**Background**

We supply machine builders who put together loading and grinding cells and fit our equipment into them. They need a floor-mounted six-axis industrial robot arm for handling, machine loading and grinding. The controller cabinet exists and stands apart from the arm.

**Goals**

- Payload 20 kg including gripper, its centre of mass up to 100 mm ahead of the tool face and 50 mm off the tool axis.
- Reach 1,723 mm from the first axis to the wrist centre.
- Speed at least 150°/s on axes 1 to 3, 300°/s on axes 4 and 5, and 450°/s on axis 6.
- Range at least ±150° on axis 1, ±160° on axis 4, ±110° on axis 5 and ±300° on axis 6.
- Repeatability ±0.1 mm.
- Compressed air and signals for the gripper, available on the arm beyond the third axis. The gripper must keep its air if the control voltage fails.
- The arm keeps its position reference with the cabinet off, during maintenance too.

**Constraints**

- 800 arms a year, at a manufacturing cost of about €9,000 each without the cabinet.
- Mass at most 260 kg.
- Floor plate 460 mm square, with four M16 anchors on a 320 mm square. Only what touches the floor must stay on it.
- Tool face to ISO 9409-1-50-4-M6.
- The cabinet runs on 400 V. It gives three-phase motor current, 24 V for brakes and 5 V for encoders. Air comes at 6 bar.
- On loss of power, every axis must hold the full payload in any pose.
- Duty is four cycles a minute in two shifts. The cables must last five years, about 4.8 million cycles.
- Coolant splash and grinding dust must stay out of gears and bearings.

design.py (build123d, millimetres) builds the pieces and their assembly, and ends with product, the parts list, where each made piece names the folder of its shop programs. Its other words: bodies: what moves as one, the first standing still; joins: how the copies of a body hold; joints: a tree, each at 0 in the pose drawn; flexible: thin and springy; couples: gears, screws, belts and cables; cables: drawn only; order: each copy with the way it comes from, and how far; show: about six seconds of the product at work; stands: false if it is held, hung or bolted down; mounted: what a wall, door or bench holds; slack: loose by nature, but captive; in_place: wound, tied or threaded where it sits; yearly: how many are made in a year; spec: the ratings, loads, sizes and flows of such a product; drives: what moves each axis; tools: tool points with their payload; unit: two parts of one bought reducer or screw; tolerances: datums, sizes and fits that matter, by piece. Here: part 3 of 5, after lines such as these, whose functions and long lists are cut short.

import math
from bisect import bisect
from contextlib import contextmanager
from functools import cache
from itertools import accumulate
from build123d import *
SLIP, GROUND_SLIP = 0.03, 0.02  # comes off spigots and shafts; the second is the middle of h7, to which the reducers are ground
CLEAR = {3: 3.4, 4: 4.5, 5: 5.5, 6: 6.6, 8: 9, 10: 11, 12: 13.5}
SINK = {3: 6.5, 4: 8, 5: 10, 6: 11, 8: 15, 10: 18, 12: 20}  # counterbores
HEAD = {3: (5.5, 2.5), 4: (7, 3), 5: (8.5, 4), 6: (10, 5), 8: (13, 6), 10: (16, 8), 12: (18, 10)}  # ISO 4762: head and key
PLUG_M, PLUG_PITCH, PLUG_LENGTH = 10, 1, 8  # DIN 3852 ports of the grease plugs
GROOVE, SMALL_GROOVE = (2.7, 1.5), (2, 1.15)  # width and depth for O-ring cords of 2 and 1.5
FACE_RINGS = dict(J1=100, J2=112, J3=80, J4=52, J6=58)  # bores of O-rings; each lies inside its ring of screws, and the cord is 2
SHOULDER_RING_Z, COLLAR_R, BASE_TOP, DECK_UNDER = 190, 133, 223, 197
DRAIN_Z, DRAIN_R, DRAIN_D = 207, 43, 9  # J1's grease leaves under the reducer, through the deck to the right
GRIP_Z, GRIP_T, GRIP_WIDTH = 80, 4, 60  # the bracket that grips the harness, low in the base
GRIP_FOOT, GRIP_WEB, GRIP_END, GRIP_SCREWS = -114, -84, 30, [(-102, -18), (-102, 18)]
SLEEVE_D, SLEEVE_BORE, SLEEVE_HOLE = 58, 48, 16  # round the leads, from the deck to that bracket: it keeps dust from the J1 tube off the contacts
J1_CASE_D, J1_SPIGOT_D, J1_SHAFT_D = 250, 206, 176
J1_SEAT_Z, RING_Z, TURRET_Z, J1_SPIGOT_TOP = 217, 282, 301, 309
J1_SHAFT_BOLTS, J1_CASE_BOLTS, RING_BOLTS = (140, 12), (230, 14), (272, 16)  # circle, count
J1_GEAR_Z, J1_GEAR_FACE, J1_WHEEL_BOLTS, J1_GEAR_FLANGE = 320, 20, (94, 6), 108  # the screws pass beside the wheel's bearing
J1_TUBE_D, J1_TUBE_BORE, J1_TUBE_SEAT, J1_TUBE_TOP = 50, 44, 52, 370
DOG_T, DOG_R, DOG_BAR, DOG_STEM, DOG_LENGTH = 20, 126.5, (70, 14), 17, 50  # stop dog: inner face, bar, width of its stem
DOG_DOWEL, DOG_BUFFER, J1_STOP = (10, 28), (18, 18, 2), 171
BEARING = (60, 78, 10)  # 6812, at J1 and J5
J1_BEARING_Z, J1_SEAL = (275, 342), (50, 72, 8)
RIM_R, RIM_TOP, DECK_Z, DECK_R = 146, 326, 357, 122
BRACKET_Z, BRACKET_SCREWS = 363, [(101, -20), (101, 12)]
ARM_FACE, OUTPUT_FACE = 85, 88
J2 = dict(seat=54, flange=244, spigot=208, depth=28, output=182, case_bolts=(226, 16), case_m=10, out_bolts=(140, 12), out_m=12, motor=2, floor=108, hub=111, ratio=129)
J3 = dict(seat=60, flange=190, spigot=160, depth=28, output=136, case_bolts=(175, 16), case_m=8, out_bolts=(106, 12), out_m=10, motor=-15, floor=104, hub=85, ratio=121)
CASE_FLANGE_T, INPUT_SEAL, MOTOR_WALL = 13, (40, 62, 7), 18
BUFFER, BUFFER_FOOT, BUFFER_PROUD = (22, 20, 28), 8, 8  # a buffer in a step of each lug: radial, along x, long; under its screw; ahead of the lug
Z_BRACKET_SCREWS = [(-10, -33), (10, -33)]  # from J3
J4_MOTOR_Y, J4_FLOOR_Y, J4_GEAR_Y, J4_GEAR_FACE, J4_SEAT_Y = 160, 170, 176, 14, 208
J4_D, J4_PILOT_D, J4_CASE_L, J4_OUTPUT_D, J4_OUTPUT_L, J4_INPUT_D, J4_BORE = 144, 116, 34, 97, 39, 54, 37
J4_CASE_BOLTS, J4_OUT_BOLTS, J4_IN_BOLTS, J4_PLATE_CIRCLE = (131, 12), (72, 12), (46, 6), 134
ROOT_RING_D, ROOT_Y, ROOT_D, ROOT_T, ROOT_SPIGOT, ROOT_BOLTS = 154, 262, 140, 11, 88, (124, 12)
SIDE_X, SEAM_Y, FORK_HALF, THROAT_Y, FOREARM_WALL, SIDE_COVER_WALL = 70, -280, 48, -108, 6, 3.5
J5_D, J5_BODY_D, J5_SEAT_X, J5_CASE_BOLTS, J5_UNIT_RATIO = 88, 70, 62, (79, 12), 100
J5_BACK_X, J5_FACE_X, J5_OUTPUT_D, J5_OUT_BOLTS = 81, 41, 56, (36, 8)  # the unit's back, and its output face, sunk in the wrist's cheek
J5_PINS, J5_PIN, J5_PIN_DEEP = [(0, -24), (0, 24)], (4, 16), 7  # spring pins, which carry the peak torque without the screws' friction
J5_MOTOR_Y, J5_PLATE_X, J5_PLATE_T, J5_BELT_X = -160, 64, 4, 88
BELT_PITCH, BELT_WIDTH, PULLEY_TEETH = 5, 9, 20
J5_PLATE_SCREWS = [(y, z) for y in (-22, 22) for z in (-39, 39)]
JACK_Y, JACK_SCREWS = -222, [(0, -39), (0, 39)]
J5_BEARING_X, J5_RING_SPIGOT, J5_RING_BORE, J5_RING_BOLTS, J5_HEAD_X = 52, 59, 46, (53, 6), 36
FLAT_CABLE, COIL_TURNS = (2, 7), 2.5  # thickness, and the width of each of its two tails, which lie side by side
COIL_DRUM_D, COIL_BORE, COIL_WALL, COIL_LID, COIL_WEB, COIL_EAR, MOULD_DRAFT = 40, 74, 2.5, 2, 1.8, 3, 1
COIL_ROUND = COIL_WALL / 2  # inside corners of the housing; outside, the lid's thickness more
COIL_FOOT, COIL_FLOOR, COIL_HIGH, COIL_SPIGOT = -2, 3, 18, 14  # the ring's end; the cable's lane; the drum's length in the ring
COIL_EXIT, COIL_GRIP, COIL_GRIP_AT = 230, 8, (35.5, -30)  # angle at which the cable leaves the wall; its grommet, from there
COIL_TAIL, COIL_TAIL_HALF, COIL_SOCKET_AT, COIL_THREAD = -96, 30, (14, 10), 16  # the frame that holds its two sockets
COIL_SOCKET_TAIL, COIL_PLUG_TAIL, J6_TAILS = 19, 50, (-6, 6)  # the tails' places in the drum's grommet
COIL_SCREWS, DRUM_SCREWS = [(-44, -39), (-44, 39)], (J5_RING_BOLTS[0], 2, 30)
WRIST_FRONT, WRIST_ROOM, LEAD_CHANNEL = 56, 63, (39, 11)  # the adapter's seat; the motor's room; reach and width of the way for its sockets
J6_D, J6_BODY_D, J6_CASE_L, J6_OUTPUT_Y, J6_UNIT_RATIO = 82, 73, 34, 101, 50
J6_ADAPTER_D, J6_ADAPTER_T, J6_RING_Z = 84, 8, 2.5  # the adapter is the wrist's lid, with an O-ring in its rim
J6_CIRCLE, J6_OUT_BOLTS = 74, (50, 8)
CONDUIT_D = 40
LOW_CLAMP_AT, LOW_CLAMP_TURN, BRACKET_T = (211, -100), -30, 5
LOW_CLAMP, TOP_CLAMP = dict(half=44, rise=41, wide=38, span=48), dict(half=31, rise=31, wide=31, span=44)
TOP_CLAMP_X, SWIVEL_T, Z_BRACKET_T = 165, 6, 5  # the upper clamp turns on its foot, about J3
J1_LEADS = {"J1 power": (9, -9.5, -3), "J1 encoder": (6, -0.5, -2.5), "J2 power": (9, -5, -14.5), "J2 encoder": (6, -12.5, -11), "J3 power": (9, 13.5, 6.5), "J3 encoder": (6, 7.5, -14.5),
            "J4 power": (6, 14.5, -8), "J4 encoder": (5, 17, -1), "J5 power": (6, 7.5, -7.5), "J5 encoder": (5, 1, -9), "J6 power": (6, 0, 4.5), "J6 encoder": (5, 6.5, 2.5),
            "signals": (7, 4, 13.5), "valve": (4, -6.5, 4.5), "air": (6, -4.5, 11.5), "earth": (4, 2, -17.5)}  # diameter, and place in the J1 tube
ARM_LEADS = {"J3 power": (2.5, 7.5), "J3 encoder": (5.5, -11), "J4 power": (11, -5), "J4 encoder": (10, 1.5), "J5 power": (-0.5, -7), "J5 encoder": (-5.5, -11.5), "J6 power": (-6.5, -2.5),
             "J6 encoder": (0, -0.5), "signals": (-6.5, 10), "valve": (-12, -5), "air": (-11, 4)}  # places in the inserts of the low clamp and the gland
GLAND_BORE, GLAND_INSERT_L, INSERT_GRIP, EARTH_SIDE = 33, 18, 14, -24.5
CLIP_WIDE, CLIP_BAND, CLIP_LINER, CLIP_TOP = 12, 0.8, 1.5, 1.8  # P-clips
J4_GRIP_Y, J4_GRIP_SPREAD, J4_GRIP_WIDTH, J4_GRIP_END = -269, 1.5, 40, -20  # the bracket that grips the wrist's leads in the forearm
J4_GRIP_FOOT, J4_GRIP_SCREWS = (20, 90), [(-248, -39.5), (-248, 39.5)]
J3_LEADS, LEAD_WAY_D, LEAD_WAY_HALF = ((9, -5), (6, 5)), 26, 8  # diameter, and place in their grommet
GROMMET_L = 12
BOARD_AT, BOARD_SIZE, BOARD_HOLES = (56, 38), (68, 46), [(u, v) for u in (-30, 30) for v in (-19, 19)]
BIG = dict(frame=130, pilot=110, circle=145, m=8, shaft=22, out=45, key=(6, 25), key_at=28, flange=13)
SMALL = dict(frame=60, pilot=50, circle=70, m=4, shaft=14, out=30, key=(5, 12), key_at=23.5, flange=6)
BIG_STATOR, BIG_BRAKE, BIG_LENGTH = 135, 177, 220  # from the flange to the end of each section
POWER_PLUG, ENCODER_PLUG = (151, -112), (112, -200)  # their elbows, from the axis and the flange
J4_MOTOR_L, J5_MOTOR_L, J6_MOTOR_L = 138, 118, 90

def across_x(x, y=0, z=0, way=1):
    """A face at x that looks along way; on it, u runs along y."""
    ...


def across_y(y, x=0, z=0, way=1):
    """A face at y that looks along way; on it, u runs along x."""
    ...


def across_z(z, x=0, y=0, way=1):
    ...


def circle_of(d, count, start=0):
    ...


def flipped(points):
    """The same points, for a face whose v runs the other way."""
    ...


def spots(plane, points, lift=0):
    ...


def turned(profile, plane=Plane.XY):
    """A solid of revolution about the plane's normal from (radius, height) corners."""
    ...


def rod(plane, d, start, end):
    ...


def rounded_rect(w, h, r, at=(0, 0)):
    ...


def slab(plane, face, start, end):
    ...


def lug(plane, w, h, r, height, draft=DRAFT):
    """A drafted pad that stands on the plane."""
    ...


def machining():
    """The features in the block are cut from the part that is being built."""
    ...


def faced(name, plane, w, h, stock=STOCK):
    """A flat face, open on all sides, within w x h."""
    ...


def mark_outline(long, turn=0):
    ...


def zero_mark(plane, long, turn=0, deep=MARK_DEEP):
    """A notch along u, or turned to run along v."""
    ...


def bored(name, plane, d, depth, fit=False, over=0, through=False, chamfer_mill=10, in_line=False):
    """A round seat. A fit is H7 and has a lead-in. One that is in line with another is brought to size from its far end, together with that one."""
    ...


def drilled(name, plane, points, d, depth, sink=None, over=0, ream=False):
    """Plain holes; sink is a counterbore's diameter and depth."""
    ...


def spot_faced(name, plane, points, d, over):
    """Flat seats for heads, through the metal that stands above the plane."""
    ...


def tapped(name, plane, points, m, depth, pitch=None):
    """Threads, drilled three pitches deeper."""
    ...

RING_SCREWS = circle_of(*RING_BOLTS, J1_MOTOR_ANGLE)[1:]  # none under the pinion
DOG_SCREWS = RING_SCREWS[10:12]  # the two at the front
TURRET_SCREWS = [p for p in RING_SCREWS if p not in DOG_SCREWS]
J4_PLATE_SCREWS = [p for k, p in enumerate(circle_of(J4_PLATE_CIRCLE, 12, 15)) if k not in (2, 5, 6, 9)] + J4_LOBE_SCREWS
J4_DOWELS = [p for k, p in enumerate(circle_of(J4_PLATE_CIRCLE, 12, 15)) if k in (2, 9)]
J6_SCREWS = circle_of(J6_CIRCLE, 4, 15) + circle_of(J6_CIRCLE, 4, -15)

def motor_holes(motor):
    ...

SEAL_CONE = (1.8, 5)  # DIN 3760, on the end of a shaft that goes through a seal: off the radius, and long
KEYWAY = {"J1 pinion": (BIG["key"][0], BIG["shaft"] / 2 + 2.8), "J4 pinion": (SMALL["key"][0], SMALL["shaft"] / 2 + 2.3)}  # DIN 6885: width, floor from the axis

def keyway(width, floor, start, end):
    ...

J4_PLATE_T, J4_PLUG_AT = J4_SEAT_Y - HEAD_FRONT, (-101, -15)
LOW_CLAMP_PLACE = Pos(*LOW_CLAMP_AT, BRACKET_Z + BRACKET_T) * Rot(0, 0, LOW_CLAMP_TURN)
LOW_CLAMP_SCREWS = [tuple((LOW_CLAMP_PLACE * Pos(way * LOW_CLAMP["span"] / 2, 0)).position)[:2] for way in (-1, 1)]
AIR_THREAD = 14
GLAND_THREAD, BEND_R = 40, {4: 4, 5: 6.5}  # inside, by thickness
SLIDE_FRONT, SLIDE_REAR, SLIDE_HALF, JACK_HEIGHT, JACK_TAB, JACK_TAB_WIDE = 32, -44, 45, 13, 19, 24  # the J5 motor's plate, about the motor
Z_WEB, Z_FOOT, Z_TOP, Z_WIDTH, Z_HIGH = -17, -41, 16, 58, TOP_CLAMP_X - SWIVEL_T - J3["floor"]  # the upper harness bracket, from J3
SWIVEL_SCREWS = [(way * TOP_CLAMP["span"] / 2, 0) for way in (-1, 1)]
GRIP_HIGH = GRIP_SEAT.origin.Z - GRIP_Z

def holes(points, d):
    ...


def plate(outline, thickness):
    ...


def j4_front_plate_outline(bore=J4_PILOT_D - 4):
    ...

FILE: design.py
def make_j4_front_plate():
    face = across_z(J4_PLATE_T)
    with BuildPart() as front:
        add(plate(j4_front_plate_outline(), J4_PLATE_T))
        with machining():
            bored("reducer pilot", face, J4_PILOT_D, J4_PLATE_T + 0.5, fit=True, through=True)
            drilled("plate screws", face, J4_PLATE_SCREWS, CLEAR[5], J4_PLATE_T + 1, sink=(SINK[5], 5.5))
            drilled("dowels", face, J4_DOWELS, 6, J4_PLATE_T + 1, ream=True)
            tapped("reducer screws", face, circle_of(*J4_CASE_BOLTS), 5, J4_PLATE_T + 2)  # thread lock seals the three that open into the gear room
            tapped("grease plug", face, [J4_PLUG_AT], PLUG_M, J4_PLATE_T + 2, PLUG_PITCH)
            zero_mark(across_z(J4_PLATE_T, -ROOT_RING_D / 2 - 4), 14)
    return front.part


RING_T = TURRET_Z - RING_Z
DOG_HALF_ANGLE = math.pi / RING_BOLTS[1]
DOG_ANGLE = math.degrees(math.atan2(*DOG_SCREWS[0][::-1]) + DOG_HALF_ANGLE)


def turret_ring_outline():
    with BuildSketch() as outline:
        Circle(RIM_R)
        holes([(0, 0)], J1_SPIGOT_D - 3)
    return outline.face()


def make_turret_ring():
    top, under = across_z(RING_T), across_z(0, way=-1)
    with BuildPart() as ring:
        add(plate(turret_ring_outline(), RING_T))
        with machining():
            drilled("screws", top, circle_of(*J1_CASE_BOLTS) + RING_SCREWS, CLEAR[8], RING_T + 1)
            bored("reducer spigot", top, J1_SPIGOT_D, RING_T + 0.5, fit=True, through=True)
            spot_faced("case screws", top.offset(-9), circle_of(*J1_CASE_BOLTS), SINK[8], 9)
            spot_faced("turret screws", under.offset(-5), flipped(TURRET_SCREWS), SINK[8], 5)
            drilled("dog dowel", under, flipped(circle_of(2 * DOG_R + DOG_T, 1, DOG_ANGLE)), DOG_DOWEL[0], DOG_DOWEL[1] - DOG_BAR[1], ream=True)
    return ring.part


DOG_HOLES = [(way * RING_BOLTS[0] / 2 * math.sin(DOG_HALF_ANGLE), RING_BOLTS[0] / 2 * math.cos(DOG_HALF_ANGLE) - DOG_R - DOG_T) for way in (-1, 1)]


def stop_dog_outline():
    """A T that hangs from y = 0, with stock on its seat."""
    long, high = DOG_BAR
    side = [(long / 2, 1.5), (long / 2, -high), (DOG_STEM / 2, -high), (DOG_STEM / 2, -DOG_LENGTH)]
    with BuildSketch() as outline:
        Polygon(*side[::-1], *[(-x, y) for x, y in side], align=None)
        fillet([v for v in outline.vertices() if abs(v.X) < long / 2 and v.Y > -DOG_LENGTH], 4)
    return outline.face()


def make_stop_dog():
    """Under the front of the turret ring; its pads meet the base's rear lug at J1_STOP either way, and a dowel takes the shear.
    The stem springs back from the drive's peak, 14 kN. A blow at full speed, 760 J, folds it at its root, 14 above the lug, with 38 kN;
    at 520 N m, hardening to 700, that takes 70 of the 80 degrees that it has. The dog is then changed."""
    with BuildPart() as dog:
        add(plate(stop_dog_outline(), DOG_T))
        with machining():
            faced("seat", across_y(0, z=DOG_T / 2), DOG_BAR[0] + 4, DOG_T + 4, 1.5)
            drilled("screws", across_y(0), DOG_HOLES, CLEAR[8], DOG_BAR[1] + 1)
            drilled("dowel", across_y(0, z=DOG_T / 2), [(0, 0)], DOG_DOWEL[0], DOG_BAR[1], ream=True)
    return dog.part


def low_bracket_outline():
    """About the J1 axis."""
    corners = [tuple((LOW_CLAMP_PLACE * Pos(u, v)).position)[:2] for u, v in ((-36, -21), (36, -21), (36, 21))]
    with BuildSketch() as outline:
        Polygon((90, -32), *corners, (125, 24), (90, 24), align=None)
        fillet(outline.vertices(), 5)
        holes(BRACKET_SCREWS + LOW_CLAMP_SCREWS, CLEAR[6])
    return outline.face()


def make_low_bracket():
    return plate(low_bracket_outline(), BRACKET_T)


def bent_strip(corners, thickness, width):
    """A strip whose middle runs through the corners (x, z), with round bends; it is centred on y = 0."""
    with BuildPart() as strip:
        with BuildSketch(Plane.XZ):
            with BuildLine():
                FilletPolyline(*corners, radius=BEND_R[thickness] + thickness / 2)
            trace(line_width=thickness)
        extrude(amount=width / 2, both=True)
    return strip.part


def make_top_bracket():
    """A Z that carries the upper clamp: its foot lies on z = 0, and x runs up the arm from J3."""
    t, high = Z_BRACKET_T, Z_HIGH
    with BuildPart() as bracket:
        add(bent_strip([(Z_FOOT, t / 2), (Z_WEB, t / 2), (Z_WEB, high - t / 2), (Z_TOP, high - t / 2)], t, Z_WIDTH))
        with machining():
            drilled("foot screws", across_z(t), [(v, u) for u, v in Z_BRACKET_SCREWS], CLEAR[5], t + 1)
            drilled("clamp screws", across_z(high), [(v, u) for u, v in SWIVEL_SCREWS], CLEAR[5], t + 1)
    return bracket.part


def make_base_bracket():
    """A Z that hangs under the deck, its foot on z = 0. It holds the harness grommet far below the J1 tube, so that the leads have length to twist."""
    t = GRIP_T
    with BuildPart() as bracket:
        add(bent_strip([(GRIP_FOOT, t / 2), (GRIP_WEB, t / 2), (GRIP_WEB, GRIP_HIGH - t / 2), (GRIP_END, GRIP_HIGH - t / 2)], t, GRIP_WIDTH))
        bolt_holes(across_z(t), GRIP_SCREWS, CLEAR[5], t + 1)
        bolt_holes(across_z(GRIP_HIGH), [(0, 0)], J1_TUBE_BORE, t + 1)
    return bracket.part


def forearm_bracket_foot():
    with BuildSketch() as outline:
        with Locations((J4_GRIP_SCREWS[0][0], 0)):
            RectangleRounded(*J4_GRIP_FOOT, 5)
        holes(J4_GRIP_SCREWS, CLEAR[4])
    return outline.face()


def make_forearm_bracket():
    """Its foot spans the right opening on z = 0; its leg reaches in, and holds the grommet of the wrist's leads on the axis of J4."""
    t, leg = GRIP_T, J4_GRIP_Y + GRIP_T / 2
    with BuildPart() as bracket:
        add(plate(forearm_bracket_foot(), t))
        add(bent_strip([(J4_GRIP_SCREWS[0][0], t / 2), (leg, t / 2), (leg, J4_GRIP_END - SIDE_X)], t, J4_GRIP_WIDTH))
        bolt_holes(across_x(J4_GRIP_Y + t, z=-SIDE_X), [(0, 0)], LEAD_WAY_D, t + 1)
    return bracket.part


def j5_plate_outline():
    with BuildSketch() as outline:
        with Locations(((SLIDE_FRONT + SLIDE_REAR + 10) / 2, 0)):
            RectangleRounded(SLIDE_FRONT - SLIDE_REAR - 10, 2 * SLIDE_HALF, 8)
        holes([(0, 0)], SMALL["pilot"] + 0.3)
        with Locations(*J5_PLATE_SCREWS):
            SlotCenterToCenter(6, CLEAR[4], mode=Mode.SUBTRACT)
    return outline.face()


def make_j5_motor_plate():
    """It slides in its slots to tighten the belt; the jack screw pulls at the tab."""
    t = J5_PLATE_T
    with BuildPart() as slide:
        add(plate(j5_plate_outline(), t))
        add(bent_strip([(SLIDE_REAR + 11, t / 2), (SLIDE_REAR + t / 2, t / 2), (SLIDE_REAR + t / 2, JACK_TAB)], t, JACK_TAB_WIDE))
        with machining():
            tapped("motor screws", across_z(t), motor_holes(SMALL), 4, t + 1.5)
            tapped("jack screw", across_x(SLIDE_REAR, z=JACK_HEIGHT, way=-1), [(0, 0)], 4, t + 1.5)
    return slide.part


JACK_BLOCK = (12, 90, 20)


def make_jack_block():
    thick, long, high = JACK_BLOCK
    with BuildPart() as block:
        Box(thick, long, high, align=(Align.CENTER, Align.CENTER, Align.MIN))
        with machining():
            drilled("screws", across_z(high), JACK_SCREWS, CLEAR[4], high + 1, sink=(SINK[4], high / 2))
            drilled("jack screw", across_x(-thick / 2, z=JACK_HEIGHT, way=-1), [(0, 0)], CLEAR[4], thick + 1)
    return block.part


def make_stop_buffer():
    """Standing on the wall of its step. It springs back from the drives' peaks, 71 MPa at J2 and 35 at J3; at full speed it is crushed, and is then changed.
    J2's 515 J shorten it by 11.5 at 59 kN, and J3's 119 J by 3 at 39 kN; the screw's head lies 16 deep. The iron lugs bear 150 kN, the aluminium ones 55."""
    with BuildPart() as buffer:
        Box(*BUFFER, align=(Align.CENTER, Align.CENTER, Align.MIN))
        with machining():
            drilled("screw", across_z(BUFFER[2]), [(0, 0)], CLEAR[4], BUFFER[2] + 1, sink=(SINK[4], BUFFER[2] - BUFFER_FOOT))
    return buffer.part


BOARD_T = 1.6


def make_backup_board():
    with BuildPart() as board:
        with BuildSketch():
            Rectangle(*BOARD_SIZE)
            holes(BOARD_HOLES, 3.2)
        extrude(amount=BOARD_T)
    return board.part


# ================================================================ Moulded pieces: the coil round J5
# The flat cable is 440 long between drum and wall. That is 2.0 turns on the wall and 3.0 on the drum; J5 asks 2.14 to 2.86, and bends it to 10 thicknesses at least.

COIL_EXIT_SIDE = Plane(Rot(0, 0, COIL_EXIT))  # the cable leaves along -v
COIL_START = COIL_EXIT + 360 * COIL_TURNS
LEAN, COIL_TOP = math.tan(math.radians(MOULD_DRAFT)), COIL_HIGH + COIL_LID
COIL_SOCKET_SEATS = [Plane(Pos(COIL_TAIL, 0) * Rot(0, MOULD_DRAFT, 0) * across_x(0, way * COIL_SOCKET_AT[0], COIL_SOCKET_AT[1], -1).location) for way in (-1, 1)]  # power and encoder


def make_coil_drum():
    """It turns with the wrist, and lines the ring's bore. The cable is gripped in its hub, folded, and led out through the gap in its barrel."""
    hub, barrel, spigot, rim, t = LEAD_WAY_D / 2, COIL_DRUM_D / 2, J5_RING_BORE / 2 - 0.2, COIL_BORE / 2 - 0.5, COIL_LID
    inside, end, web = barrel - COIL_WALL, COIL_FOOT - COIL_SPIGOT, COIL_FLOOR - COIL_WEB
    shelf, draft = end + GROMMET_L, 0.15
    screws = spots(across_z(COIL_FOOT), circle_of(*DRUM_SCREWS))
    with BuildPart() as drum:
        add(turned([(hub - draft, end), (hub + t - draft, end), (hub + t, shelf - t), (inside + t - 2 * draft, shelf - t), (inside + t - draft, web), (rim, web), (rim, COIL_FLOOR),
                    (inside, COIL_FLOOR), (inside - draft, shelf), (hub, shelf)]))
        add(turned([(spigot - 1.4, shelf - t), (spigot - 0.7, shelf - t), (spigot - draft, shelf - t + 0.5), (spigot, web), (spigot - 1.4 - draft, web)]))
        add([turned([(0, 0), (5, 0), (5 + draft, web - COIL_FOOT), (0, web - COIL_FOOT)], Plane(p)) for p in screws])  # it stands on these, clear of the heads of the ring's screws
        with BuildSketch(across_z(COIL_FLOOR)):
            with BuildLine(mode=Mode.PRIVATE) as middle:
                CenterArc((0, 0), barrel - COIL_WALL / 2, COIL_START + 65, 290)
            SlotArc(middle.edge(), COIL_WALL)
        extrude(amount=COIL_HIGH - COIL_FLOOR - 0.5, taper=MOULD_DRAFT)
        add([turned([(0, -1), (CLEAR[3] / 2, -1), (CLEAR[3] / 2, 1.5), (SINK[3] / 2, 1.5), (SINK[3] / 2 + draft, 6), (0, 6)], Plane(p)) for p in screws], mode=Mode.SUBTRACT)
    return drum.part


def domed(solid, radius):
    """The solid with the rim of its top rounded."""
    return solid.fillet(radius, solid.faces().sort_by(Axis.Z)[-1].edges())


@cache
def coil_rooms():
    """What the mould's core forms in the housing: the cup, the inside of the frame, the cable's way out with its mouth, and the grommet's pocket."""
    bore, (out, along), t, way = COIL_BORE / 2, COIL_GRIP_AT, COIL_LID, FLAT_CABLE[0] + 1.5
    cup = turned([(0, -4), (bore + (COIL_FLOOR + 4) * LEAN, -4), (bore - (COIL_HIGH - COIL_FLOOR) * LEAN, COIL_HIGH), (0, COIL_HIGH)])
    place = lambda u, v, z: Plane(COIL_EXIT_SIDE.location * Pos(u, v, z))
    edge, guide = COIL_WALL + COIL_ROUND, 2 * (t + COIL_ROUND) - 1
    with BuildSketch() as frame:  # drawn small and grown, which rounds its corners
        add(rounded_rect(-COIL_TAIL - 2 * edge, 2 * (COIL_TAIL_HALF - edge), 1, (COIL_TAIL / 2, 0)))
        Circle(bore + t + COIL_ROUND, mode=Mode.SUBTRACT)
        add([COIL_EXIT_SIDE.location * rounded_rect(w + guide, h, 3, (out, v)) for v, w, h in ((along / 2, way, -along), (along, COIL_GRIP, COIL_GRIP + guide))], mode=Mode.SUBTRACT)
    inside = frame.faces().sort_by(SortBy.AREA)[-1].outer_wire().offset_2d(COIL_ROUND)
    ways = [lug(place(u, v, 0), w, h, 1.7, COIL_HIGH, MOULD_DRAFT) for u, v, w, h in ((out, along + 10, way, 40), (out - 5, -12, 10, 24), (out, along, COIL_GRIP, COIL_GRIP))]
    return [Solid.extrude_taper(Face(inside), (0, 0, COIL_TOP), MOULD_DRAFT), *[domed(room, COIL_ROUND) for room in (cup, *ways)]]


def socket_ways(reach):
    return [rod(across_x(seat.origin.X, seat.origin.Y, seat.origin.Z, -1), COIL_THREAD + 0.3, -COIL_WALL - 1, reach) for seat in COIL_SOCKET_SEATS]


def make_coil_housing():
    """A cup that is centred in the bearing's seat, with the cable's way out, and a frame for its sockets."""
    r, spigot = COIL_BORE / 2 + COIL_WALL, BEARING[1] / 2 - 0.2
    with BuildPart() as housing:
        add([domed(turned([(0, 0), (r, 0), (r - COIL_TOP * LEAN, COIL_TOP), (0, COIL_TOP)]), COIL_ROUND + COIL_LID),
             lug(across_z(0, COIL_TAIL / 2), -COIL_TAIL, 2 * COIL_TAIL_HALF, COIL_WALL + 2, COIL_TOP, MOULD_DRAFT)])
        with BuildSketch(Plane(Rot(0, 0, COIL_EXIT + 5) * Plane.XZ.location)):  # the spigot stops short of the way out
            Polygon((r - 4, 0), (r - 4, -3), (spigot, -3), (spigot, 0), align=None)
        revolve(axis=Axis.Z, revolution_arc=310)
        with BuildSketch():  # ears
            with Locations(*[(u, v - math.copysign(3, v)) for u, v in COIL_SCREWS]):
                RectangleRounded(12, 17, 2)
            holes(COIL_SCREWS, CLEAR[4])
        extrude(amount=COIL_EAR)
        fillet([e for e in housing.edges().filter_by(Axis.X).filter_by_position(Axis.Z, COIL_EAR, COIL_EAR) if abs(e.center().Y) < COIL_TAIL_HALF], COIL_ROUND)
        add([*coil_rooms(), *socket_ways(1)], mode=Mode.SUBTRACT)
    return housing.part


# ================================================================ Bought units

def bolt_holes(plane, points, d, depth):
    add([rod(Plane(p), d, -depth, 0.5) for p in spots(plane, points)], mode=Mode.SUBTRACT)


def key_shape(width, length, grow=0):
    """DIN 6885 form A, along z, standing out along +x from x = 0."""
    with BuildPart() as key:
        with BuildSketch(Plane.YZ):
            SlotOverall(length + grow, width + grow, rotation=90)
        extrude(amount=width)
    return key.part


def key_place(motor, at=None):
    return Pos(motor["shaft"] / 2 - (3.5 if motor is BIG else 3), 0, motor["key_at"] if at is None else at)


def motor_frame(motor, length):
    """Flange and wound stator. The flange lies on z = 0, the shaft points to +z, the leads leave toward +x."""
    side, t = motor["frame"], motor["flange"]
    with BuildPart() as frame:
        with BuildSketch(Plane.XY.offset(-length)) as outline:
            Rectangle(side, side)
            chamfer(outline.vertices(), 0.085 * side)
        extrude(amount=length)
        with BuildSketch(Plane.XY.offset(-length)):  # channels for the screws
            with Locations(*circle_of(motor["circle"] + 0.2 * side, 4, 45)):
                RectangleRounded(0.26 * side + (2 if motor is SMALL else 0), 0.26 * side + (2 if motor is SMALL else 0), 0.06 * side)
            with PolarLocations(side / 2, 4):  # flutes
                with Locations((0, -0.19 * side), (0, 0.19 * side)):
                    Rectangle(0.03 * side, 0.04 * side)
        extrude(amount=length - t, mode=Mode.SUBTRACT)
        pilot, high = motor["pilot"] / 2 - SLIP / 2, 5 if motor is BIG else 3
        add(turned([(0, 0), (pilot, 0), (pilot, high - 0.5), (pilot - 0.5, high), (0, high)]))
        bolt_holes(Plane.XY, motor_holes(motor), CLEAR[motor["m"]], t + 1)
    return frame.part


def rotor_line(motor, start, core, gap=0):
    """The rotor's outline: rear stub, magnets, front journal and collar."""
    journal, r = motor["shaft"] / 2 + 3 + gap, 0.29 * motor["frame"] + 5 * gap
    collar = 9 if motor is BIG else 3
    return [(0, start - 3 * gap), (journal - 5, start - 3 * gap), (journal - 5, core[0] - 5 * gap), (r, core[0] - 5 * gap), (r, core[1] + 5 * gap), (journal, core[1] + 5 * gap), (journal, collar + gap), (0, collar + gap)]


def motor_rotor(motor, start, core, end_thread=None):
    with BuildPart() as rotor:
        add(turned(rotor_line(motor, start, core)))
        r, out = motor["shaft"] / 2 - 0.005, motor["out"]
        add(turned([(0, 0), (r, 0), (r, out - 0.5), (r - 0.5, out), (0, out)]))
        add(key_shape(*motor["key"]).moved(key_place(motor)), mode=Mode.SUBTRACT)
        if end_thread:
            bolt_holes(across_z(out), [(0, 0)], *end_thread)
    return rotor.part


BIG_ROTOR = (-205, (-122, -24))
BIG_END, SMALL_END = (6, 16), (5, 12.5)  # threads in the shaft ends, and their depth
POWER_SOCKET, ENCODER_SOCKET = (84, 26), (56, 22)  # where each socket's thread begins, and its diameter


def big_room():
    return turned(rotor_line(BIG, *BIG_ROTOR, 0.1))


def make_big_stator():
    with BuildPart() as stator:
        add(motor_frame(BIG, BIG_STATOR))
        box = across_x(0, z=POWER_PLUG[1])
        add([slab(box, rounded_rect(42, 42, 4), 60, POWER_SOCKET[0]), rod(box, POWER_SOCKET[1], 60, POWER_SOCKET[0] + 12)])
        add(big_room(), mode=Mode.SUBTRACT)
    return stator.part


def make_big_brake():
    with BuildPart() as brake:
        add(turned([(0, -BIG_BRAKE), (56, -BIG_BRAKE), (59, 3 - BIG_BRAKE), (61, -BIG_STATOR), (0, -BIG_STATOR)]))
        with BuildSketch(Plane.XY.offset(-BIG_BRAKE + 1)):  # ears of the tie screws
            with PolarLocations(58, 4, 25):
                RectangleRounded(13, 11, 4)
        extrude(amount=BIG_BRAKE - BIG_STATOR - 1)
        with BuildSketch(Plane.XY.offset(-BIG_STATOR)):
            with PolarLocations(59, 4, 25):
                RectangleRounded(13, 14, 3)
            with PolarLocations(59, 4, -25):
                RectangleRounded(13, 14, 3)
        extrude(amount=-10)
        add(slab(across_x(0, z=-156), rounded_rect(36, 36, 5), 50, 78))
        add(big_room(), mode=Mode.SUBTRACT)
    return brake.part


def make_big_encoder():
    with BuildPart() as encoder:
        add(rod(Plane.XY, 84, -BIG_BRAKE - 5, -BIG_BRAKE))
        with BuildSketch(Plane.XY.offset(-BIG_LENGTH)):
            Circle(44)
            with PolarLocations(44, 21, 45, 270, endpoint=True):
                Rectangle(6, 4, mode=Mode.SUBTRACT)
            with Locations((ENCODER_SOCKET[0] / 2, 0)):
                RectangleRounded(ENCODER_SOCKET[0], 40, 3)
        extrude(amount=BIG_LENGTH - BIG_BRAKE - 5)
        add(rod(across_x(0, z=ENCODER_PLUG[1]), ENCODER_SOCKET[1], 40, ENCODER_SOCKET[0] + 12))
        add(big_room(), mode=Mode.SUBTRACT)
    return encoder.part


PLUG_TAIL = 58


def angled_plug(socket, elbow):
    """Screwed on at z = 0; its tail points to -y."""
    reach, d = elbow[0] - socket[0], socket[1]
    with BuildPart() as plug:
        add(turned([(d / 2, 0), (d / 2 + 4, 0), (d / 2 + 5, 1), (d / 2 + 5, 16), (d / 2 + 3, 18), (d / 2 + 3, 22), (d / 2 + 4.5, 23), (d / 2 + 4.5, 33), (13, 35), (13, reach - 14), (0, reach - 14), (0, 12.5), (d / 2, 12.5)]))
        with BuildSketch(Plane.XY.offset(reach - 14)):
            Circle(13)
        revolve(axis=Axis((0, -14, reach - 14), (1, 0, 0)), revolution_arc=90)
        add(turned([(0, 14), (13, 14), (13, 22), (16, 23), (17, 25), (17, 42), (14, 44), (14, PLUG_TAIL - 3), (9, PLUG_TAIL), (0, PLUG_TAIL)], across_y(0, z=reach, way=-1)))
    return plug.part


def small_rotor_sizes(length):
    return 8 - length, (45 - length, -12)


SMALL_PLUG_TOP, SMALL_PLUG_SIZE, SMALL_PLUGS = SMALL["frame"] / 2 + 10, (18, 16), (68, 30)  # power and encoder, from the rear end
J6_SOCKET_TOP, J6_SOCKETS = LEAD_CHANNEL[0] - 2, [J6_MOTOR_L - WRIST_FRONT + y for y in (9, -9)]  # they pass the lead channel, and are plugged through the J5 ring


def small_stator(length, sockets=SMALL_PLUGS, top=SMALL_PLUG_TOP, size=SMALL_PLUG_SIZE):
    """With its brake and encoder in the rear 40, and two keyed sockets."""
    with BuildPart() as stator:
        add(motor_frame(SMALL, length))
        add([slab(across_x(0, z=z - length), rounded_rect(*size, 2), SMALL["frame"] / 2 - 1, top) for z in sockets])
        for z in (40 - length, 18 - length):
            with BuildSketch(Plane.XY.offset(z)):
                Rectangle(70, 70)
                Rectangle(SMALL["frame"] - 1, SMALL["frame"] - 1, mode=Mode.SUBTRACT)
            extrude(amount=0.6, mode=Mode.SUBTRACT)
        add(turned(rotor_line(SMALL, *small_rotor_sizes(length), 0.1)), mode=Mode.SUBTRACT)
    return stator.part


def ring_of(corners):
    """A ring from (diameter, z) corners."""
    with BuildPart() as ring:
        with BuildSketch(Plane.XZ):
            Polygon(*[(d / 2, z) for d, z in corners], align=None)
        revolve(axis=Axis.Z)
    return ring.part


def race(d, z0, z1, gap=0):
    """Where a reducer's output runs in its case, on the main bearings."""
    return [(d + 2 * gap, z0 - gap), (d + 12 + 2 * gap, z0 - gap), (d + 12 + 2 * gap, z1 + gap), (d + 2 * gap, z1 + gap)]


CASE_RINGS = dict(J1=(J1_SPIGOT_D, J1_SPIGOT_TOP - 4), J2=(J2["spigot"], -8), J3=(J3["spigot"], -8), J4=(J4_PILOT_D, -5.5))  # the seat that each seals in, and its height


def face_groove(bore, z, way):
    wide, deep = GROOVE
    return [(bore - 0.2, z), (bore - 0.2, z + way * deep), (bore - 0.2 + 2 * wide, z + way * deep), (bore - 0.2 + 2 * wide, z)]


def case_groove(seat, z):
    wide, deep = GROOVE
    add(turned([(seat / 2 - deep, z - wide / 2), (seat / 2, z - wide / 2), (seat / 2, z + wide / 2), (seat / 2 - deep, z + wide / 2)]), mode=Mode.SUBTRACT)


def make_j1_case():
    d, s = J1_CASE_D, J1_SPIGOT_D - GROUND_SLIP
    with BuildPart() as case:
        add(ring_of([(J1_SHAFT_D + 0.2, BASE_TOP + 1), *race(J1_SHAFT_D, 240, 280, 0.1), (J1_SHAFT_D + 0.2, J1_SPIGOT_TOP), (s - 1, J1_SPIGOT_TOP), (s, J1_SPIGOT_TOP - 0.5),
                     (s, RING_Z), (d, RING_Z), (d, BASE_TOP + 2), (d - 2, BASE_TOP + 1)]))
        bolt_holes(across_z(RING_Z), circle_of(*J1_CASE_BOLTS), 8, 20)
        case_groove(*CASE_RINGS["J1"])
    return case.part


def make_j1_shaft():
    d, seat = J1_SHAFT_D - GROUND_SLIP, J1_BEARING_Z[0]
    with BuildPart() as shaft:
        way = 2 * DRAIN_R + DRAIN_D + 1
        add(ring_of([(57, J1_SEAT_Z + 2), (way, J1_SEAT_Z + 2), (way, J1_SEAT_Z), *face_groove(FACE_RINGS["J1"], J1_SEAT_Z, 1), (d - 1, J1_SEAT_Z), (d, J1_SEAT_Z + 0.5), *race(d, 240, 280), (d, 303),
                     (BEARING[1], 303), (BEARING[1], seat), (73, seat), (73, seat - 3), (57, seat - 3)]))
        bolt_holes(across_z(J1_SEAT_Z, way=-1), circle_of(*J1_SHAFT_BOLTS, 15), 12, 25)
        bolt_holes(across_z(303), circle_of(way - 7, 3), 7, 303 - J1_SEAT_Z)  # the grease's way down to the drain
    return shaft.part


def make_j1_centre_gear():
    z, top = J1_BEARING_Z[0], J1_GEAR_Z
    with BuildPart() as gear:
        add(ring_of([(53, z), (BEARING[0], z), (BEARING[0], z + 10), (66, z + 10), (66, z + 12), (76, z + 12), (76, 306), (J1_GEAR_FLANGE, 306), (J1_GEAR_FLANGE, top), (66 - SLIP, top), (66 - SLIP, top + 4), (53, top + 4)]))
        bolt_holes(across_z(top), circle_of(*J1_WHEEL_BOLTS), 6, 15)
    return gear.part


def cycloid_case(j, ring):
    """The flange seats on z = 0; the output looks to +z."""
    s, bore, nose = j["spigot"] - GROUND_SLIP, j["output"] + 0.2, ARM_FACE - 3 - j["seat"]
    with BuildPart() as case:
        add(ring_of([(bore, -j["depth"]), *race(j["output"], -14, 14, 0.1), (bore, nose), (j["spigot"] - 5, nose), (j["spigot"] - 3, nose - 1), (j["spigot"] - 3, CASE_FLANGE_T), (j["flange"] - 1, CASE_FLANGE_T),
                     (j["flange"], CASE_FLANGE_T - 0.5), (j["flange"], 0), (s, 0), (s, 1 - j["depth"]), (s - 2, -j["depth"])]))
        bolt_holes(across_z(CASE_FLANGE_T), circle_of(*j["case_bolts"], 11.25), CLEAR[j["case_m"]], CASE_FLANGE_T + 1)
        case_groove(*ring)
    return case.part


def cycloid_output(j, ring):
    d, face = j["output"] - GROUND_SLIP, OUTPUT_FACE - j["seat"]
    with BuildPart() as output:
        add(ring_of([(42, 2 - j["depth"]), (d, 2 - j["depth"]), *race(d, -14, 14), (d, face - 0.5), (d - 1, face), *face_groove(ring, face, -1)[::-1], (42, face)]))
        bolt_holes(across_z(face), circle_of(*j["out_bolts"], 15), j["out_m"], 24)
    return output.part


DRAW_SEAT = BIG["out"] + 18  # of the screw that holds an input gear on its motor


def cycloid_input(j):
    """From the motor's flange."""
    end, d = OUTPUT_FACE - 4 - j["motor"], INPUT_SEAL[0]
    with BuildPart() as gear:
        add(ring_of([(BIG["shaft"], 9), (29, 9), (29, 6), (d - 2 * SEAL_CONE[0], 6), (d, 6 + SEAL_CONE[1]), (d, end - 22), (d - 6, end - 19), (d - 6, end), (12, end), (12, DRAW_SEAT), (CLEAR[6], DRAW_SEAT), (CLEAR[6], BIG["out"] + 1), (BIG["shaft"], BIG["out"] + 1)]))
        add(keyway(*KEYWAY["J1 pinion"], 8, BIG["out"] + 1), mode=Mode.SUBTRACT)
    return gear.part


def make_j4_case():
    """Seated on z = 0."""
    p = J4_PILOT_D - GROUND_SLIP
    with BuildPart() as case:
        add(ring_of([(45, -11), (p - 1, -11), (p, -10.5), (p, 0), (J4_D, 0), (J4_D, J4_CASE_L - 1), (J4_D - 2, J4_CASE_L), (J4_OUTPUT_D + 0.2, J4_CASE_L), *race(J4_OUTPUT_D, 20, 28, 0.1)[::-1], (J4_OUTPUT_D + 0.2, 15.8), (45, 15.8)]))
        bolt_holes(across_z(J4_CASE_L), circle_of(*J4_CASE_BOLTS), CLEAR[5], J4_CASE_L + 1)
        bolt_holes(across_z(J4_CASE_L), circle_of(*J4_CASE_BOLTS), 9.5, 10)
        case_groove(*CASE_RINGS["J4"])
    return case.part


def make_j4_output():
    d = J4_OUTPUT_D - SLIP
    with BuildPart() as output:
        add(ring_of([(45, 16), (d, 16), *race(d, 20, 28), (d, J4_OUTPUT_L - 0.5), (d - 1, J4_OUTPUT_L), *face_groove(FACE_RINGS["J4"], J4_OUTPUT_L, -1)[::-1], (45, J4_OUTPUT_L)]))
        bolt_holes(across_z(J4_OUTPUT_L), circle_of(*J4_OUT_BOLTS), 5, 10)
    return output.part


def make_j4_wave_generator():
    end, d = J4_GEAR_Y + J4_GEAR_FACE - J4_SEAT_Y, J4_INPUT_D - SLIP
    with BuildPart() as shaft:
        add(ring_of([(J4_BORE, end), (d, end), (d, -11.2), (44.8, -11.2), (44.8, 36), (J4_BORE, 36)]))
        bolt_holes(across_z(end, way=-1), circle_of(*J4_IN_BOLTS), 4, 6.6)
    return shaft.part


J5_INPUT_END, J5_BACK, J5_FACE, J5_NOSE = J5_SEAT_X - J5_BELT_X - 6, J5_SEAT_X - J5_BACK_X, J5_SEAT_X - J5_FACE_X, J5_SEAT_X - FORK_HALF - 1


def make_j5_case():
    """Seated on z = 0; the output looks to +z."""
    p, bore = J5_BODY_D - SLIP, J5_OUTPUT_D + 0.2
    with BuildPart() as case:
        add(ring_of([(18.2, J5_BACK), (62, J5_BACK), (66, J5_BACK + 2), (66, -8), (J5_D, -8), (J5_D, 0), (p, 0), (p, J5_NOSE - 0.5), (p - 1, J5_NOSE), (bore, J5_NOSE),
                     *race(J5_OUTPUT_D, 4, 11, 0.1)[::-1], (bore, 2.8), (40.4, 2.8), (40.4, -13.2), (18.2, -13.2)]))
        bolt_holes(Plane.XY, circle_of(*J5_CASE_BOLTS, 15), CLEAR[3], 9)
    return case.part


def make_j5_output():
    d = J5_OUTPUT_D - SLIP
    with BuildPart() as output:
        add(ring_of([(0, 3), (d, 3), *race(d, 4, 11), (d, J5_FACE - 0.5), (d - 1, J5_FACE), (0, J5_FACE)]))
        bolt_holes(across_z(J5_FACE), circle_of(*J5_OUT_BOLTS, 22.5), 5, 12)
        bolt_holes(across_z(J5_FACE), J5_PINS, J5_PIN[0], J5_PIN[1] - J5_PIN_DEEP + 0.5)
    return output.part


def make_j5_wave_generator():
    d = SMALL["shaft"] - 0.01
    with BuildPart() as shaft:
        add(ring_of([(0, J5_INPUT_END), (d, J5_INPUT_END), (d, J5_INPUT_END + 12), (18, J5_INPUT_END + 12), (18, -13), (40, -13), (40, 2.6), (0, 2.6)]))
        add(key_shape(*SMALL["key"]).moved(key_place(SMALL, J5_INPUT_END + 6)), mode=Mode.SUBTRACT)
    return shaft.part


J6_FLANGE_T = 14
J6_SEAT_Y = WRIST_FRONT + J6_ADAPTER_T
J6_HUB, J6_WASHER = (3 - J6_ADAPTER_T, SMALL["out"] + 0.5 - J6_ADAPTER_T), (5.3, 20, 2)  # the wave generator, from the shaft's collar to the end washer

def make_j6_case():
    """Seated on z = 0."""
    with BuildPart() as case:
        add(ring_of([(30.4, -1.8), (56 - SLIP, -1.8), (56 - SLIP, 0), *face_groove(FACE_RINGS["J6"], 0, 1), (J6_D, 0), (J6_D, J6_FLANGE_T), (J6_BODY_D, J6_FLANGE_T + 1), (J6_BODY_D, 23), (J6_BODY_D - 2, 23.5), (J6_BODY_D, 24),
                     (J6_BODY_D, J6_CASE_L - 1.5), (J6_BODY_D - 3, J6_CASE_L), (58.2, J6_CASE_L), (58.2, 31.1), (63.2, 31.1), (63.2, 26.9), (58.2, 26.9), (58.2, 24.8), (30.4, 24.8)]))
        bolt_holes(across_z(J6_CASE_L), J6_SCREWS, CLEAR[4], J6_CASE_L + 1)
        bolt_holes(across_z(J6_CASE_L), J6_SCREWS, 7.6, J6_CASE_L - J6_FLANGE_T)
        add(slab(across_y(-J6_BODY_D / 2, z=J6_CASE_L - 2, way=-1), mark_outline(12, 90), -1, 1), mode=Mode.SUBTRACT)  # zero mark
    return case.part


def make_j6_output():
    face = J6_OUTPUT_Y - J6_SEAT_Y
    with BuildPart() as output:
        add(ring_of([(0, 30.5), (22, 30.5), (22, 25), (58, 25), (58, 27), (63, 27), (63, 31), (58, 31), (58, face), (24, face), (24, face - 3.5), (0, face - 3.5)]))
        bolt_holes(across_z(face), circle_of(*J6_OUT_BOLTS, 22.5), 4, 9)
    return output.part


def make_j6_wave_generator():
    with BuildPart() as hub:
        start, end = J6_HUB
        add(ring_of([(SMALL["shaft"], start), (20, start), (20, start + 1), (30, start + 1), (30, end + 2), (21, end + 2), (21, end), (SMALL["shaft"], end)]))
        add(keyway(*KEYWAY["J4 pinion"], start - 1, end + 1), mode=Mode.SUBTRACT)
    return hub.part


PULLEY_R = PULLEY_TEETH * BELT_PITCH / (2 * math.pi)
BELT_LAND, BELT_BACK = 0.57, 1.17  # inside and outside the pitch line


def make_pulley(flanged):
    """Centred on z = 0. The motor's flanges guide the belt, which slides off over the reducer's plain pulley."""
    half = 5 if flanged else 6
    with BuildPart() as pulley:
        with BuildSketch(Plane.XY.offset(-half)):
            Circle(PULLEY_R - BELT_LAND)
            with PolarLocations(PULLEY_R - BELT_LAND, PULLEY_TEETH):
                RectangleRounded(4.3, 3.2, 1.4, mode=Mode.SUBTRACT)
        extrude(amount=2 * half)
        if flanged:
            add([rod(Plane.XY, 36, 5, 6), rod(Plane.XY, 36, -6, -5)])
        add([rod(Plane.XY, SMALL["shaft"], -7, 7), keyway(*KEYWAY["J4 pinion"], -7, 7), rod(across_y(0), 4, 0, 20)], mode=Mode.SUBTRACT)
    return pulley.part


def make_belt():
    """Drawn at its pitch line's land and back; the teeth show on the straight runs."""
    span = -J5_MOTOR_Y
    with BuildPart() as belt:
        with BuildSketch(Plane.XY.offset(-BELT_WIDTH / 2)):
            SlotCenterToCenter(span, 2 * (PULLEY_R + BELT_BACK))
            SlotCenterToCenter(span, 2 * (PULLEY_R - BELT_LAND), mode=Mode.SUBTRACT)
            with GridLocations(BELT_PITCH, 2 * (PULLEY_R - BELT_LAND - 0.6), round(span / BELT_PITCH) - 4, 2):
                RectangleRounded(2.9, 2.7, 1.1)
        extrude(amount=BELT_WIDTH)
    return belt.part


def bearing_ring(outer):
    """Standing on z = 0; the balls go with the outer ring."""
    d, big, wide = BEARING
    ball = (d + big) / 2
    if outer:
        return ring_of([(big, 0), (big, wide), (ball + 4, wide), (ball + 4, wide - 0.5), (d + 5.2, wide - 0.5), (d + 5.2, 7), (d + 3.1, 7), (d + 3.1, 3), (d + 5.2, 3), (d + 5.2, 0.5), (ball + 4, 0.5), (ball + 4, 0)])
    return ring_of([(d, 0), (d + 5, 0), (d + 5, 2.95), (d + 3, 2.95), (d + 3, 7.05), (d + 5, 7.05), (d + 5, wide), (d, wide)])


def lip_seal(d, big, wide):
    return ring_of([(big, 0), (big, wide), (big - 3, wide), (big - 3, 1.5), (d + 4, 1.5), (d + 4, wide - 1), (d + 1, wide - 1), (d, wide - 2), (d + 1.6, 2), (d + 2, 0)])


def o_ring(bore, cord=2):
    return Solid.make_torus((bore + cord) / 2, cord / 2)


def case_ring_bore(joint):
    return round(CASE_RINGS[joint][0] - 2 * GROOVE[1])


def washer(bore, d, thickness):
    return ring_of([(bore, 0), (d, 0), (d, thickness), (bore, thickness)])


def diamond_pin(d, length, press):
    """Round and oversize where it is pressed in; its free half bears along x only."""
    with BuildPart() as pin:
        add([rod(Plane.XY, d + press, 0, length / 2), rod(Plane.XY, d, length / 2, length)])
        with BuildSketch(Plane.XY.offset(length / 2)):
            Rectangle(2 * d, 2 * d)
            Polygon((0.7 * d, 0), (0, 0.38 * d), (-0.7 * d, 0), (0, -0.38 * d), align=None, mode=Mode.SUBTRACT)
        extrude(amount=length, mode=Mode.SUBTRACT)
    return pin.part


def spring_pin(d, length):
    """ISO 8752, as it sits in its hole."""
    with BuildPart() as pin:
        add(ring_of([(0.6 * d, 0), (0.8 * d, 0), (d, 0.75), (d, length - 0.75), (0.8 * d, length), (0.6 * d, length)]))
        add(slab(Plane.XY, rounded_rect(0.5, d, 0, (0, d / 2)), 0, length), mode=Mode.SUBTRACT)
    return pin.part


def edge_bush(hole, head):
    """Its head lies on z = 0."""
    return ring_of([(hole - 4, -10), (hole - 1, -10), (hole, -9), (hole, 0), (head, 0), (head, 1), (head - 1, 2), (hole - 2, 2), (hole - 4, 1)])


def lead_holes(leads, start, end):
    """One for each lead (diameter, u, v); a flat one has its thickness and width in place of the diameter."""
    add([slab(Plane.XY, rounded_rect(*d, 0.9, (u, v)), start, end) if isinstance(d, tuple) else rod(across_z(0, u, v), d, start, end) for d, u, v in leads], mode=Mode.SUBTRACT)


def grommet(hole, length, leads):
    """Split rubber, which grips each lead; its lip lies under z = 0."""
    with BuildPart() as rubber:
        add(turned([(0, -2), (hole / 2 + 2.5, -2), (hole / 2 + 2.5, 0), (hole / 2 + 0.6, 0), (hole / 2 + 0.6, length - 1.5), (hole / 2 - 0.5, length), (0, length)]))
        lead_holes(leads, -3, length + 1)
    return rubber.part


SLEEVE_PORT = across_y(-SLEEVE_D / 2, z=GROMMET_L - GRIP_T + SLEEVE_HOLE / 2, way=-1)  # just above the grommet, facing the connector plate


def make_cable_sleeve():
    """A hose that stands on the base bracket, drawn as the deck squeezes it; it is cut 2 longer."""
    with BuildPart() as sleeve:
        add(washer(SLEEVE_BORE, SLEEVE_D, DECK_UNDER - GRIP_Z - GRIP_T))
        add(rod(SLEEVE_PORT, SLEEVE_HOLE, -10, 5), mode=Mode.SUBTRACT)
    return sleeve.part


def make_sleeve_plug():
    """It closes the hole through which the sleeve is emptied."""
    return ring_of([(0, -6), (SLEEVE_HOLE, -6), (SLEEVE_HOLE, 0), (SLEEVE_HOLE + 6, 0), (SLEEVE_HOLE + 6, 3), (0, 3)])


def make_flat_grommet():
    """A block that is slit from the top."""
    with BuildPart() as rubber:
        add(domed(slab(Plane.XY, rounded_rect(COIL_GRIP + 0.6, COIL_GRIP + 0.6, 2), 0, COIL_HIGH), 1.5))
        add(slab(Plane.XY, rounded_rect(FLAT_CABLE[0], 2 * COIL_GRIP, 0), COIL_FLOOR + 0.5, COIL_HIGH), mode=Mode.SUBTRACT)
    return rubber.part


def arm_leads():
    return [(J1_LEADS[name][0], u, v) for name, (u, v) in ARM_LEADS.items()]


def make_gland_insert():
    """Split rubber; the leads leave it at z = 0."""
    with BuildPart() as rubber:
        add(rod(Plane.XY, GLAND_BORE + 0.6, -GLAND_INSERT_L, 0))
        lead_holes(arm_leads(), -GLAND_INSERT_L - 1, 1)
    return rubber.part


def make_clamp_insert():
    """Split rubber, which the clamp's lid squeezes on the leads and on the conduit's end; the leads enter it at z = 0."""
    with BuildPart() as rubber:
        add([rod(Plane.XY, CONDUIT_D + 4.6, 0, LOW_CLAMP["wide"]), rod(across_z(0, EARTH_SIDE), 9.6, 0, LOW_CLAMP["wide"])])
        add(rod(Plane.XY, CONDUIT_D, INSERT_GRIP, LOW_CLAMP["wide"] + 1), mode=Mode.SUBTRACT)
        lead_holes([*arm_leads(), (J1_LEADS["earth"][0], EARTH_SIDE, 0)], -1, LOW_CLAMP["wide"] + 1)
    return rubber.part


EARTH_BARREL = (7.5, 0, 14)  # where the lead leaves it


def make_earth_terminal():
    with BuildPart() as terminal:
        with BuildSketch():
            with Locations((2.5, 0)):
                SlotCenterToCenter(5, 10)
            holes([(0, 0)], 5.3)
        extrude(amount=1)
        add(rod(across_z(0, *EARTH_BARREL[:2]), 4.8, 0, EARTH_BARREL[2]))
    return terminal.part


def hexagon(af, start, end):
    return slab(Plane.XY, Face(Wire.make_polygon([(u, v, 0) for u, v in circle_of(af / math.cos(math.pi / 6), 6)])), start, end)


@cache
def cap_screw(m, length):
    head, key = HEAD[m]
    with BuildPart() as screw:
        add(turned([(0, -length), (m / 2, -length), (m / 2, 0), (head / 2, 0), (head / 2, 0.9 * m), (head / 2 - 0.1 * m, m), (0, m)]))
        add(hexagon(key, 0.45 * m, m + 1), mode=Mode.SUBTRACT)
    return screw.part


def make_set_screw():
    with BuildPart() as screw:
        add(rod(Plane.XY, 4, -5, 0))
        add(hexagon(2, -2, 1), mode=Mode.SUBTRACT)
    return screw.part


def make_grease_plug():
    with BuildPart() as plug:
        add(turned([(0, -PLUG_LENGTH), (PLUG_M / 2, -PLUG_LENGTH), (PLUG_M / 2, 0), (7, 0), (7, 2.5), (6.5, 3), (0, 3)]))
        add(hexagon(5, -2, 4), mode=Mode.SUBTRACT)
    return plug.part


NIPPLE_LENGTH = 5.5


def make_grease_nipple():
    """DIN 71412 A."""
    with BuildPart() as nipple:
        add([rod(Plane.XY, PLUG_M, -NIPPLE_LENGTH, 0), hexagon(11, 0, 3)])
        add(ring_of([(0, 3), (6, 3), (4.9, 4.4), (4.9, 5.8), (6.5, 6.8), (6.5, 7.9), (3.2, 10.5), (0, 10.5)]))
        add(rod(Plane.XY, 2.5, -NIPPLE_LENGTH, 3), mode=Mode.SUBTRACT)
    return nipple.part


def buffer_pad(wide, long, thick):
    """Bonded on at z = 0."""
    with BuildPart() as pad:
        add(slab(Plane.XY, rounded_rect(wide, long, 1.5), 0, thick))
        chamfer(pad.edges().group_by(Axis.Z)[-1], 0.5)
    return pad.part


def socket_housing(length):
    """A latched rectangular housing on z = 0, with a lever at each end."""
    with BuildPart() as housing:
        add(slab(Plane.XY, rounded_rect(43, length + 20, 4), 0, 6))
        add(slab(Plane.XY, rounded_rect(43, length, 7), 6, 29))
        for way in (-1, 1):
            with BuildSketch(Plane.XY.offset(14)):
                with Locations((0, way * (length / 2 - 9))):
                    RectangleRounded(56, 44, 12)
                    with Locations((0, -way * 8)):
                        RectangleRounded(47, 46, 6, mode=Mode.SUBTRACT)
            extrude(amount=20)
            add(slab(Plane.XY, rounded_rect(32, 12, 2, (0, way * (length / 2 + 13))), 22, 48))
            add(rod(across_x(0, way * (length / 2 - 24), 20), 8, -29, 29))
        add([slab(Plane.XY, rounded_rect(34, length - 9, 3), -1, 35)], mode=Mode.SUBTRACT)
        bolt_holes(across_z(0, way=-1), socket_holes(length), 4, 5.5)
    return housing.part


def socket_holes(length):
    return [(u, v * (length + 10) / 2) for u in (-16, 16) for v in (-1, 1)]


def socket_insert(length, columns, rows, pitch, staggered):
    with BuildPart() as insert:
        add(slab(Plane.XY, rounded_rect(34, length - 9, 3), 0, 22))
        add(slab(Plane.XY, rounded_rect(30, length - 28, 4), 22, 31))
        contacts = [((i - (columns - 1) / 2) * pitch[0], (k - (rows - 1) / 2) * pitch[1]) for i in range(columns) for k in range(rows) if not staggered or (i + k) % 2 == 0]
        bolt_holes(across_z(31), contacts, 2.8, 10)
        bolt_holes(across_z(22), [(u, v * (length / 2 - 9)) for u in (-13, 13) for v in (-1, 1)], 4, 2)
    return insert.part


def round_socket(screws, d, tail, high):
    """A square-flanged circular socket on z = 0."""
    side = 2 * abs(screws[0][0]) + 7
    with BuildPart() as socket:
        add(slab(Plane.XY, rounded_rect(side, side, 3), 0, 2.5))
        add([rod(Plane.XY, d, 2.5, high), rod(Plane.XY, tail, -12, 0)])
        add(rod(Plane.XY, d - 4, high - 4, high + 1), mode=Mode.SUBTRACT)
        bolt_holes(across_z(high - 4), [(0, 0), *circle_of(0.33 * d, 6), *circle_of(0.62 * d, 12)], 0.09 * d, 6)
        bolt_holes(across_z(2.5), screws, 3.2, 3)
    return socket.part


def make_user_plug():
    """The plug on the elbow's user socket, with its rear closed."""
    return ring_of([(18, 7), (24, 7), (26, 8), (26, 24), (22, 25), (22, 30), (25, 31), (25, 44), (23, 45), (23, 48), (26, 49), (26, 58), (22, 61), (0, 61), (0, 18.5), (18, 18.5)])


def make_air_port():
    with BuildPart() as port:
        add([rod(Plane.XY, AIR_THREAD, -14, 0), hexagon(17, 0, 5), rod(Plane.XY, 14, 5, 15)])
        add([rod(Plane.XY, 4, -15, 16), rod(Plane.XY, 6, 2, 16), rod(Plane.XY, 6, -15, -1)], mode=Mode.SUBTRACT)
    return port.part


def lock_nut(bore, flats, high):
    """It hangs under z = 0."""
    with BuildPart() as nut:
        add(hexagon(flats, -high, 0))
        add(rod(Plane.XY, bore, -high - 1, 1), mode=Mode.SUBTRACT)
    return nut.part


def make_gland():
    with BuildPart() as gland:
        add([rod(Plane.XY, GLAND_THREAD, -12, 0), hexagon(50, 0, 22), turned([(0, 22), (27, 22), (27, 29), (24, 33), (0, 33)])])
        add(ring_of([(0, -13), (GLAND_BORE, -13), (GLAND_BORE, 6), (CONDUIT_D + 1, 6), (CONDUIT_D + 1, 34), (0, 34)]), mode=Mode.SUBTRACT)
    return gland.part


def make_gland_nut():
    with BuildPart() as nut:
        add(ring_of([(GLAND_THREAD, 0), (49, 0), (49, 6), (GLAND_THREAD, 6)]))
    return nut.part


def conduit_clamp(clamp):
    """Standing on z = 0; the conduit runs along y."""
    half, rise = clamp["half"], clamp["rise"]
    with BuildPart() as holder:
        with BuildSketch(Plane.XZ) as outline:
            Polygon((-clamp["span"] / 2 - 7, 0), (clamp["span"] / 2 + 7, 0), (half, rise), (half, 1.4 * rise), (0.45 * half, 2 * rise), (-0.45 * half, 2 * rise), (-half, 1.4 * rise), (-half, rise), align=None)
            fillet(outline.vertices().group_by(Axis.Y)[-1] + outline.vertices().group_by(Axis.Y)[-2], 0.4 * half)
            holes([(0, rise)], CONDUIT_D + 2)
            if clamp is LOW_CLAMP:
                with Locations((0, rise)):
                    Rectangle(CONDUIT_D + 4, CONDUIT_D + 4, rotation=45, mode=Mode.SUBTRACT)
        extrude(amount=clamp["wide"] / 2, both=True)
        add(slab(across_x(half - 2, z=1.15 * rise), rounded_rect(0.5 * clamp["wide"], 14, 2), 0, 4))  # the lid's catch
        if clamp is LOW_CLAMP:
            bolt_holes(across_z(0, way=-1), [(way * clamp["span"] / 2, 0) for way in (-1, 1)], 6, 18)
        else:
            latch = across_x(4 - half, z=rise, way=-1)
            add(slab(latch, rounded_rect(0.7 * clamp["wide"], 26, 2), 0, 7))
            add([swivel_stud(0.1), slab(latch, rounded_rect(12, 3, 0), 4, 8)], mode=Mode.SUBTRACT)
    return holder.part


def swivel_stud(gap=0):
    return turned([(0, -1), (7 + gap, -1), (7 + gap, 4 - gap), (10 + gap, 4 - gap), (10 + gap, 7 + gap), (0, 7 + gap)])


def make_swivel():
    """The foot of the upper clamp, which turns on it at z = 0."""
    with BuildPart() as foot:
        add([slab(Plane.XY, rounded_rect(Z_WIDTH, 20, 4), -SWIVEL_T, -0.1), swivel_stud()])
        bolt_holes(across_z(-SWIVEL_T, way=-1), SWIVEL_SCREWS, 5, SWIVEL_T)
    return foot.part


def clip_band(clip):
    """A DIN 3016 P-clip on z = 0; the leads run along y."""
    t, end, rise = CLIP_BAND, clip["screw"] + 6, clip["rise"]
    r, bend, upper = rise - t / 2, 1.5 + t / 2, CLIP_TOP - t / 2
    fall = math.degrees(math.asin((rise - upper - bend) / (r + bend)))
    heel = (r + bend) * math.cos(math.radians(fall))
    with BuildPart() as band:
        with BuildLine(Plane.XZ) as path:
            Line((end, t / 2), (0, t / 2))
            CenterArc((0, rise), r, -90, -270 - fall)
            CenterArc((heel, upper + bend), bend, 180 - fall, 90 + fall)
            Line((heel, upper), (end, upper))
        with BuildSketch(across_x(end, z=t / 2, way=-1)):
            Rectangle(CLIP_WIDE, t)
        sweep(path=path.line)
        bolt_holes(across_z(CLIP_TOP), [(clip["screw"], 0)], 5.3, CLIP_TOP + 1)
        fillet(band.edges().filter_by(Axis.Z).group_by(Axis.X)[-1], 0.4 * CLIP_WIDE)
    return band.part


def clip_liner(clip):
    """A rubber channel that grips the band's edges; the screw presses its lips flat."""
    with BuildPart() as liner:
        with BuildSketch(Plane.YZ) as channel:
            with Locations((0, CLIP_LINER / 2)):
                Rectangle(CLIP_WIDE + 2.4, CLIP_LINER + 2 * CLIP_BAND)
            with Locations((0, CLIP_BAND / 2)):
                Rectangle(CLIP_WIDE + 0.1, CLIP_BAND + 0.1, mode=Mode.SUBTRACT)
            with Locations((0, -0.5)):
                Rectangle(CLIP_WIDE - 4, 1.2, mode=Mode.SUBTRACT)
        extrude(amount=clip["d"] / 4 + 2.9)
        revolve(channel.sketch, axis=Axis((0, 0, clip["rise"]), (0, 1, 0)), revolution_arc=clip["lined"])
        split(bisect_by=Plane.XY)
    return liner.part


def make_coil_socket():
    """An M12 socket behind a wall whose outside is z = 0."""
    with BuildPart() as socket:
        add([rod(Plane.XY, COIL_THREAD, -COIL_WALL, 8), hexagon(19, -COIL_WALL - 4, -COIL_WALL), rod(Plane.XY, 14, -COIL_SOCKET_TAIL, -COIL_WALL - 4)])
        add(rod(Plane.XY, 12, 0.5, 9), mode=Mode.SUBTRACT)
    return socket.part
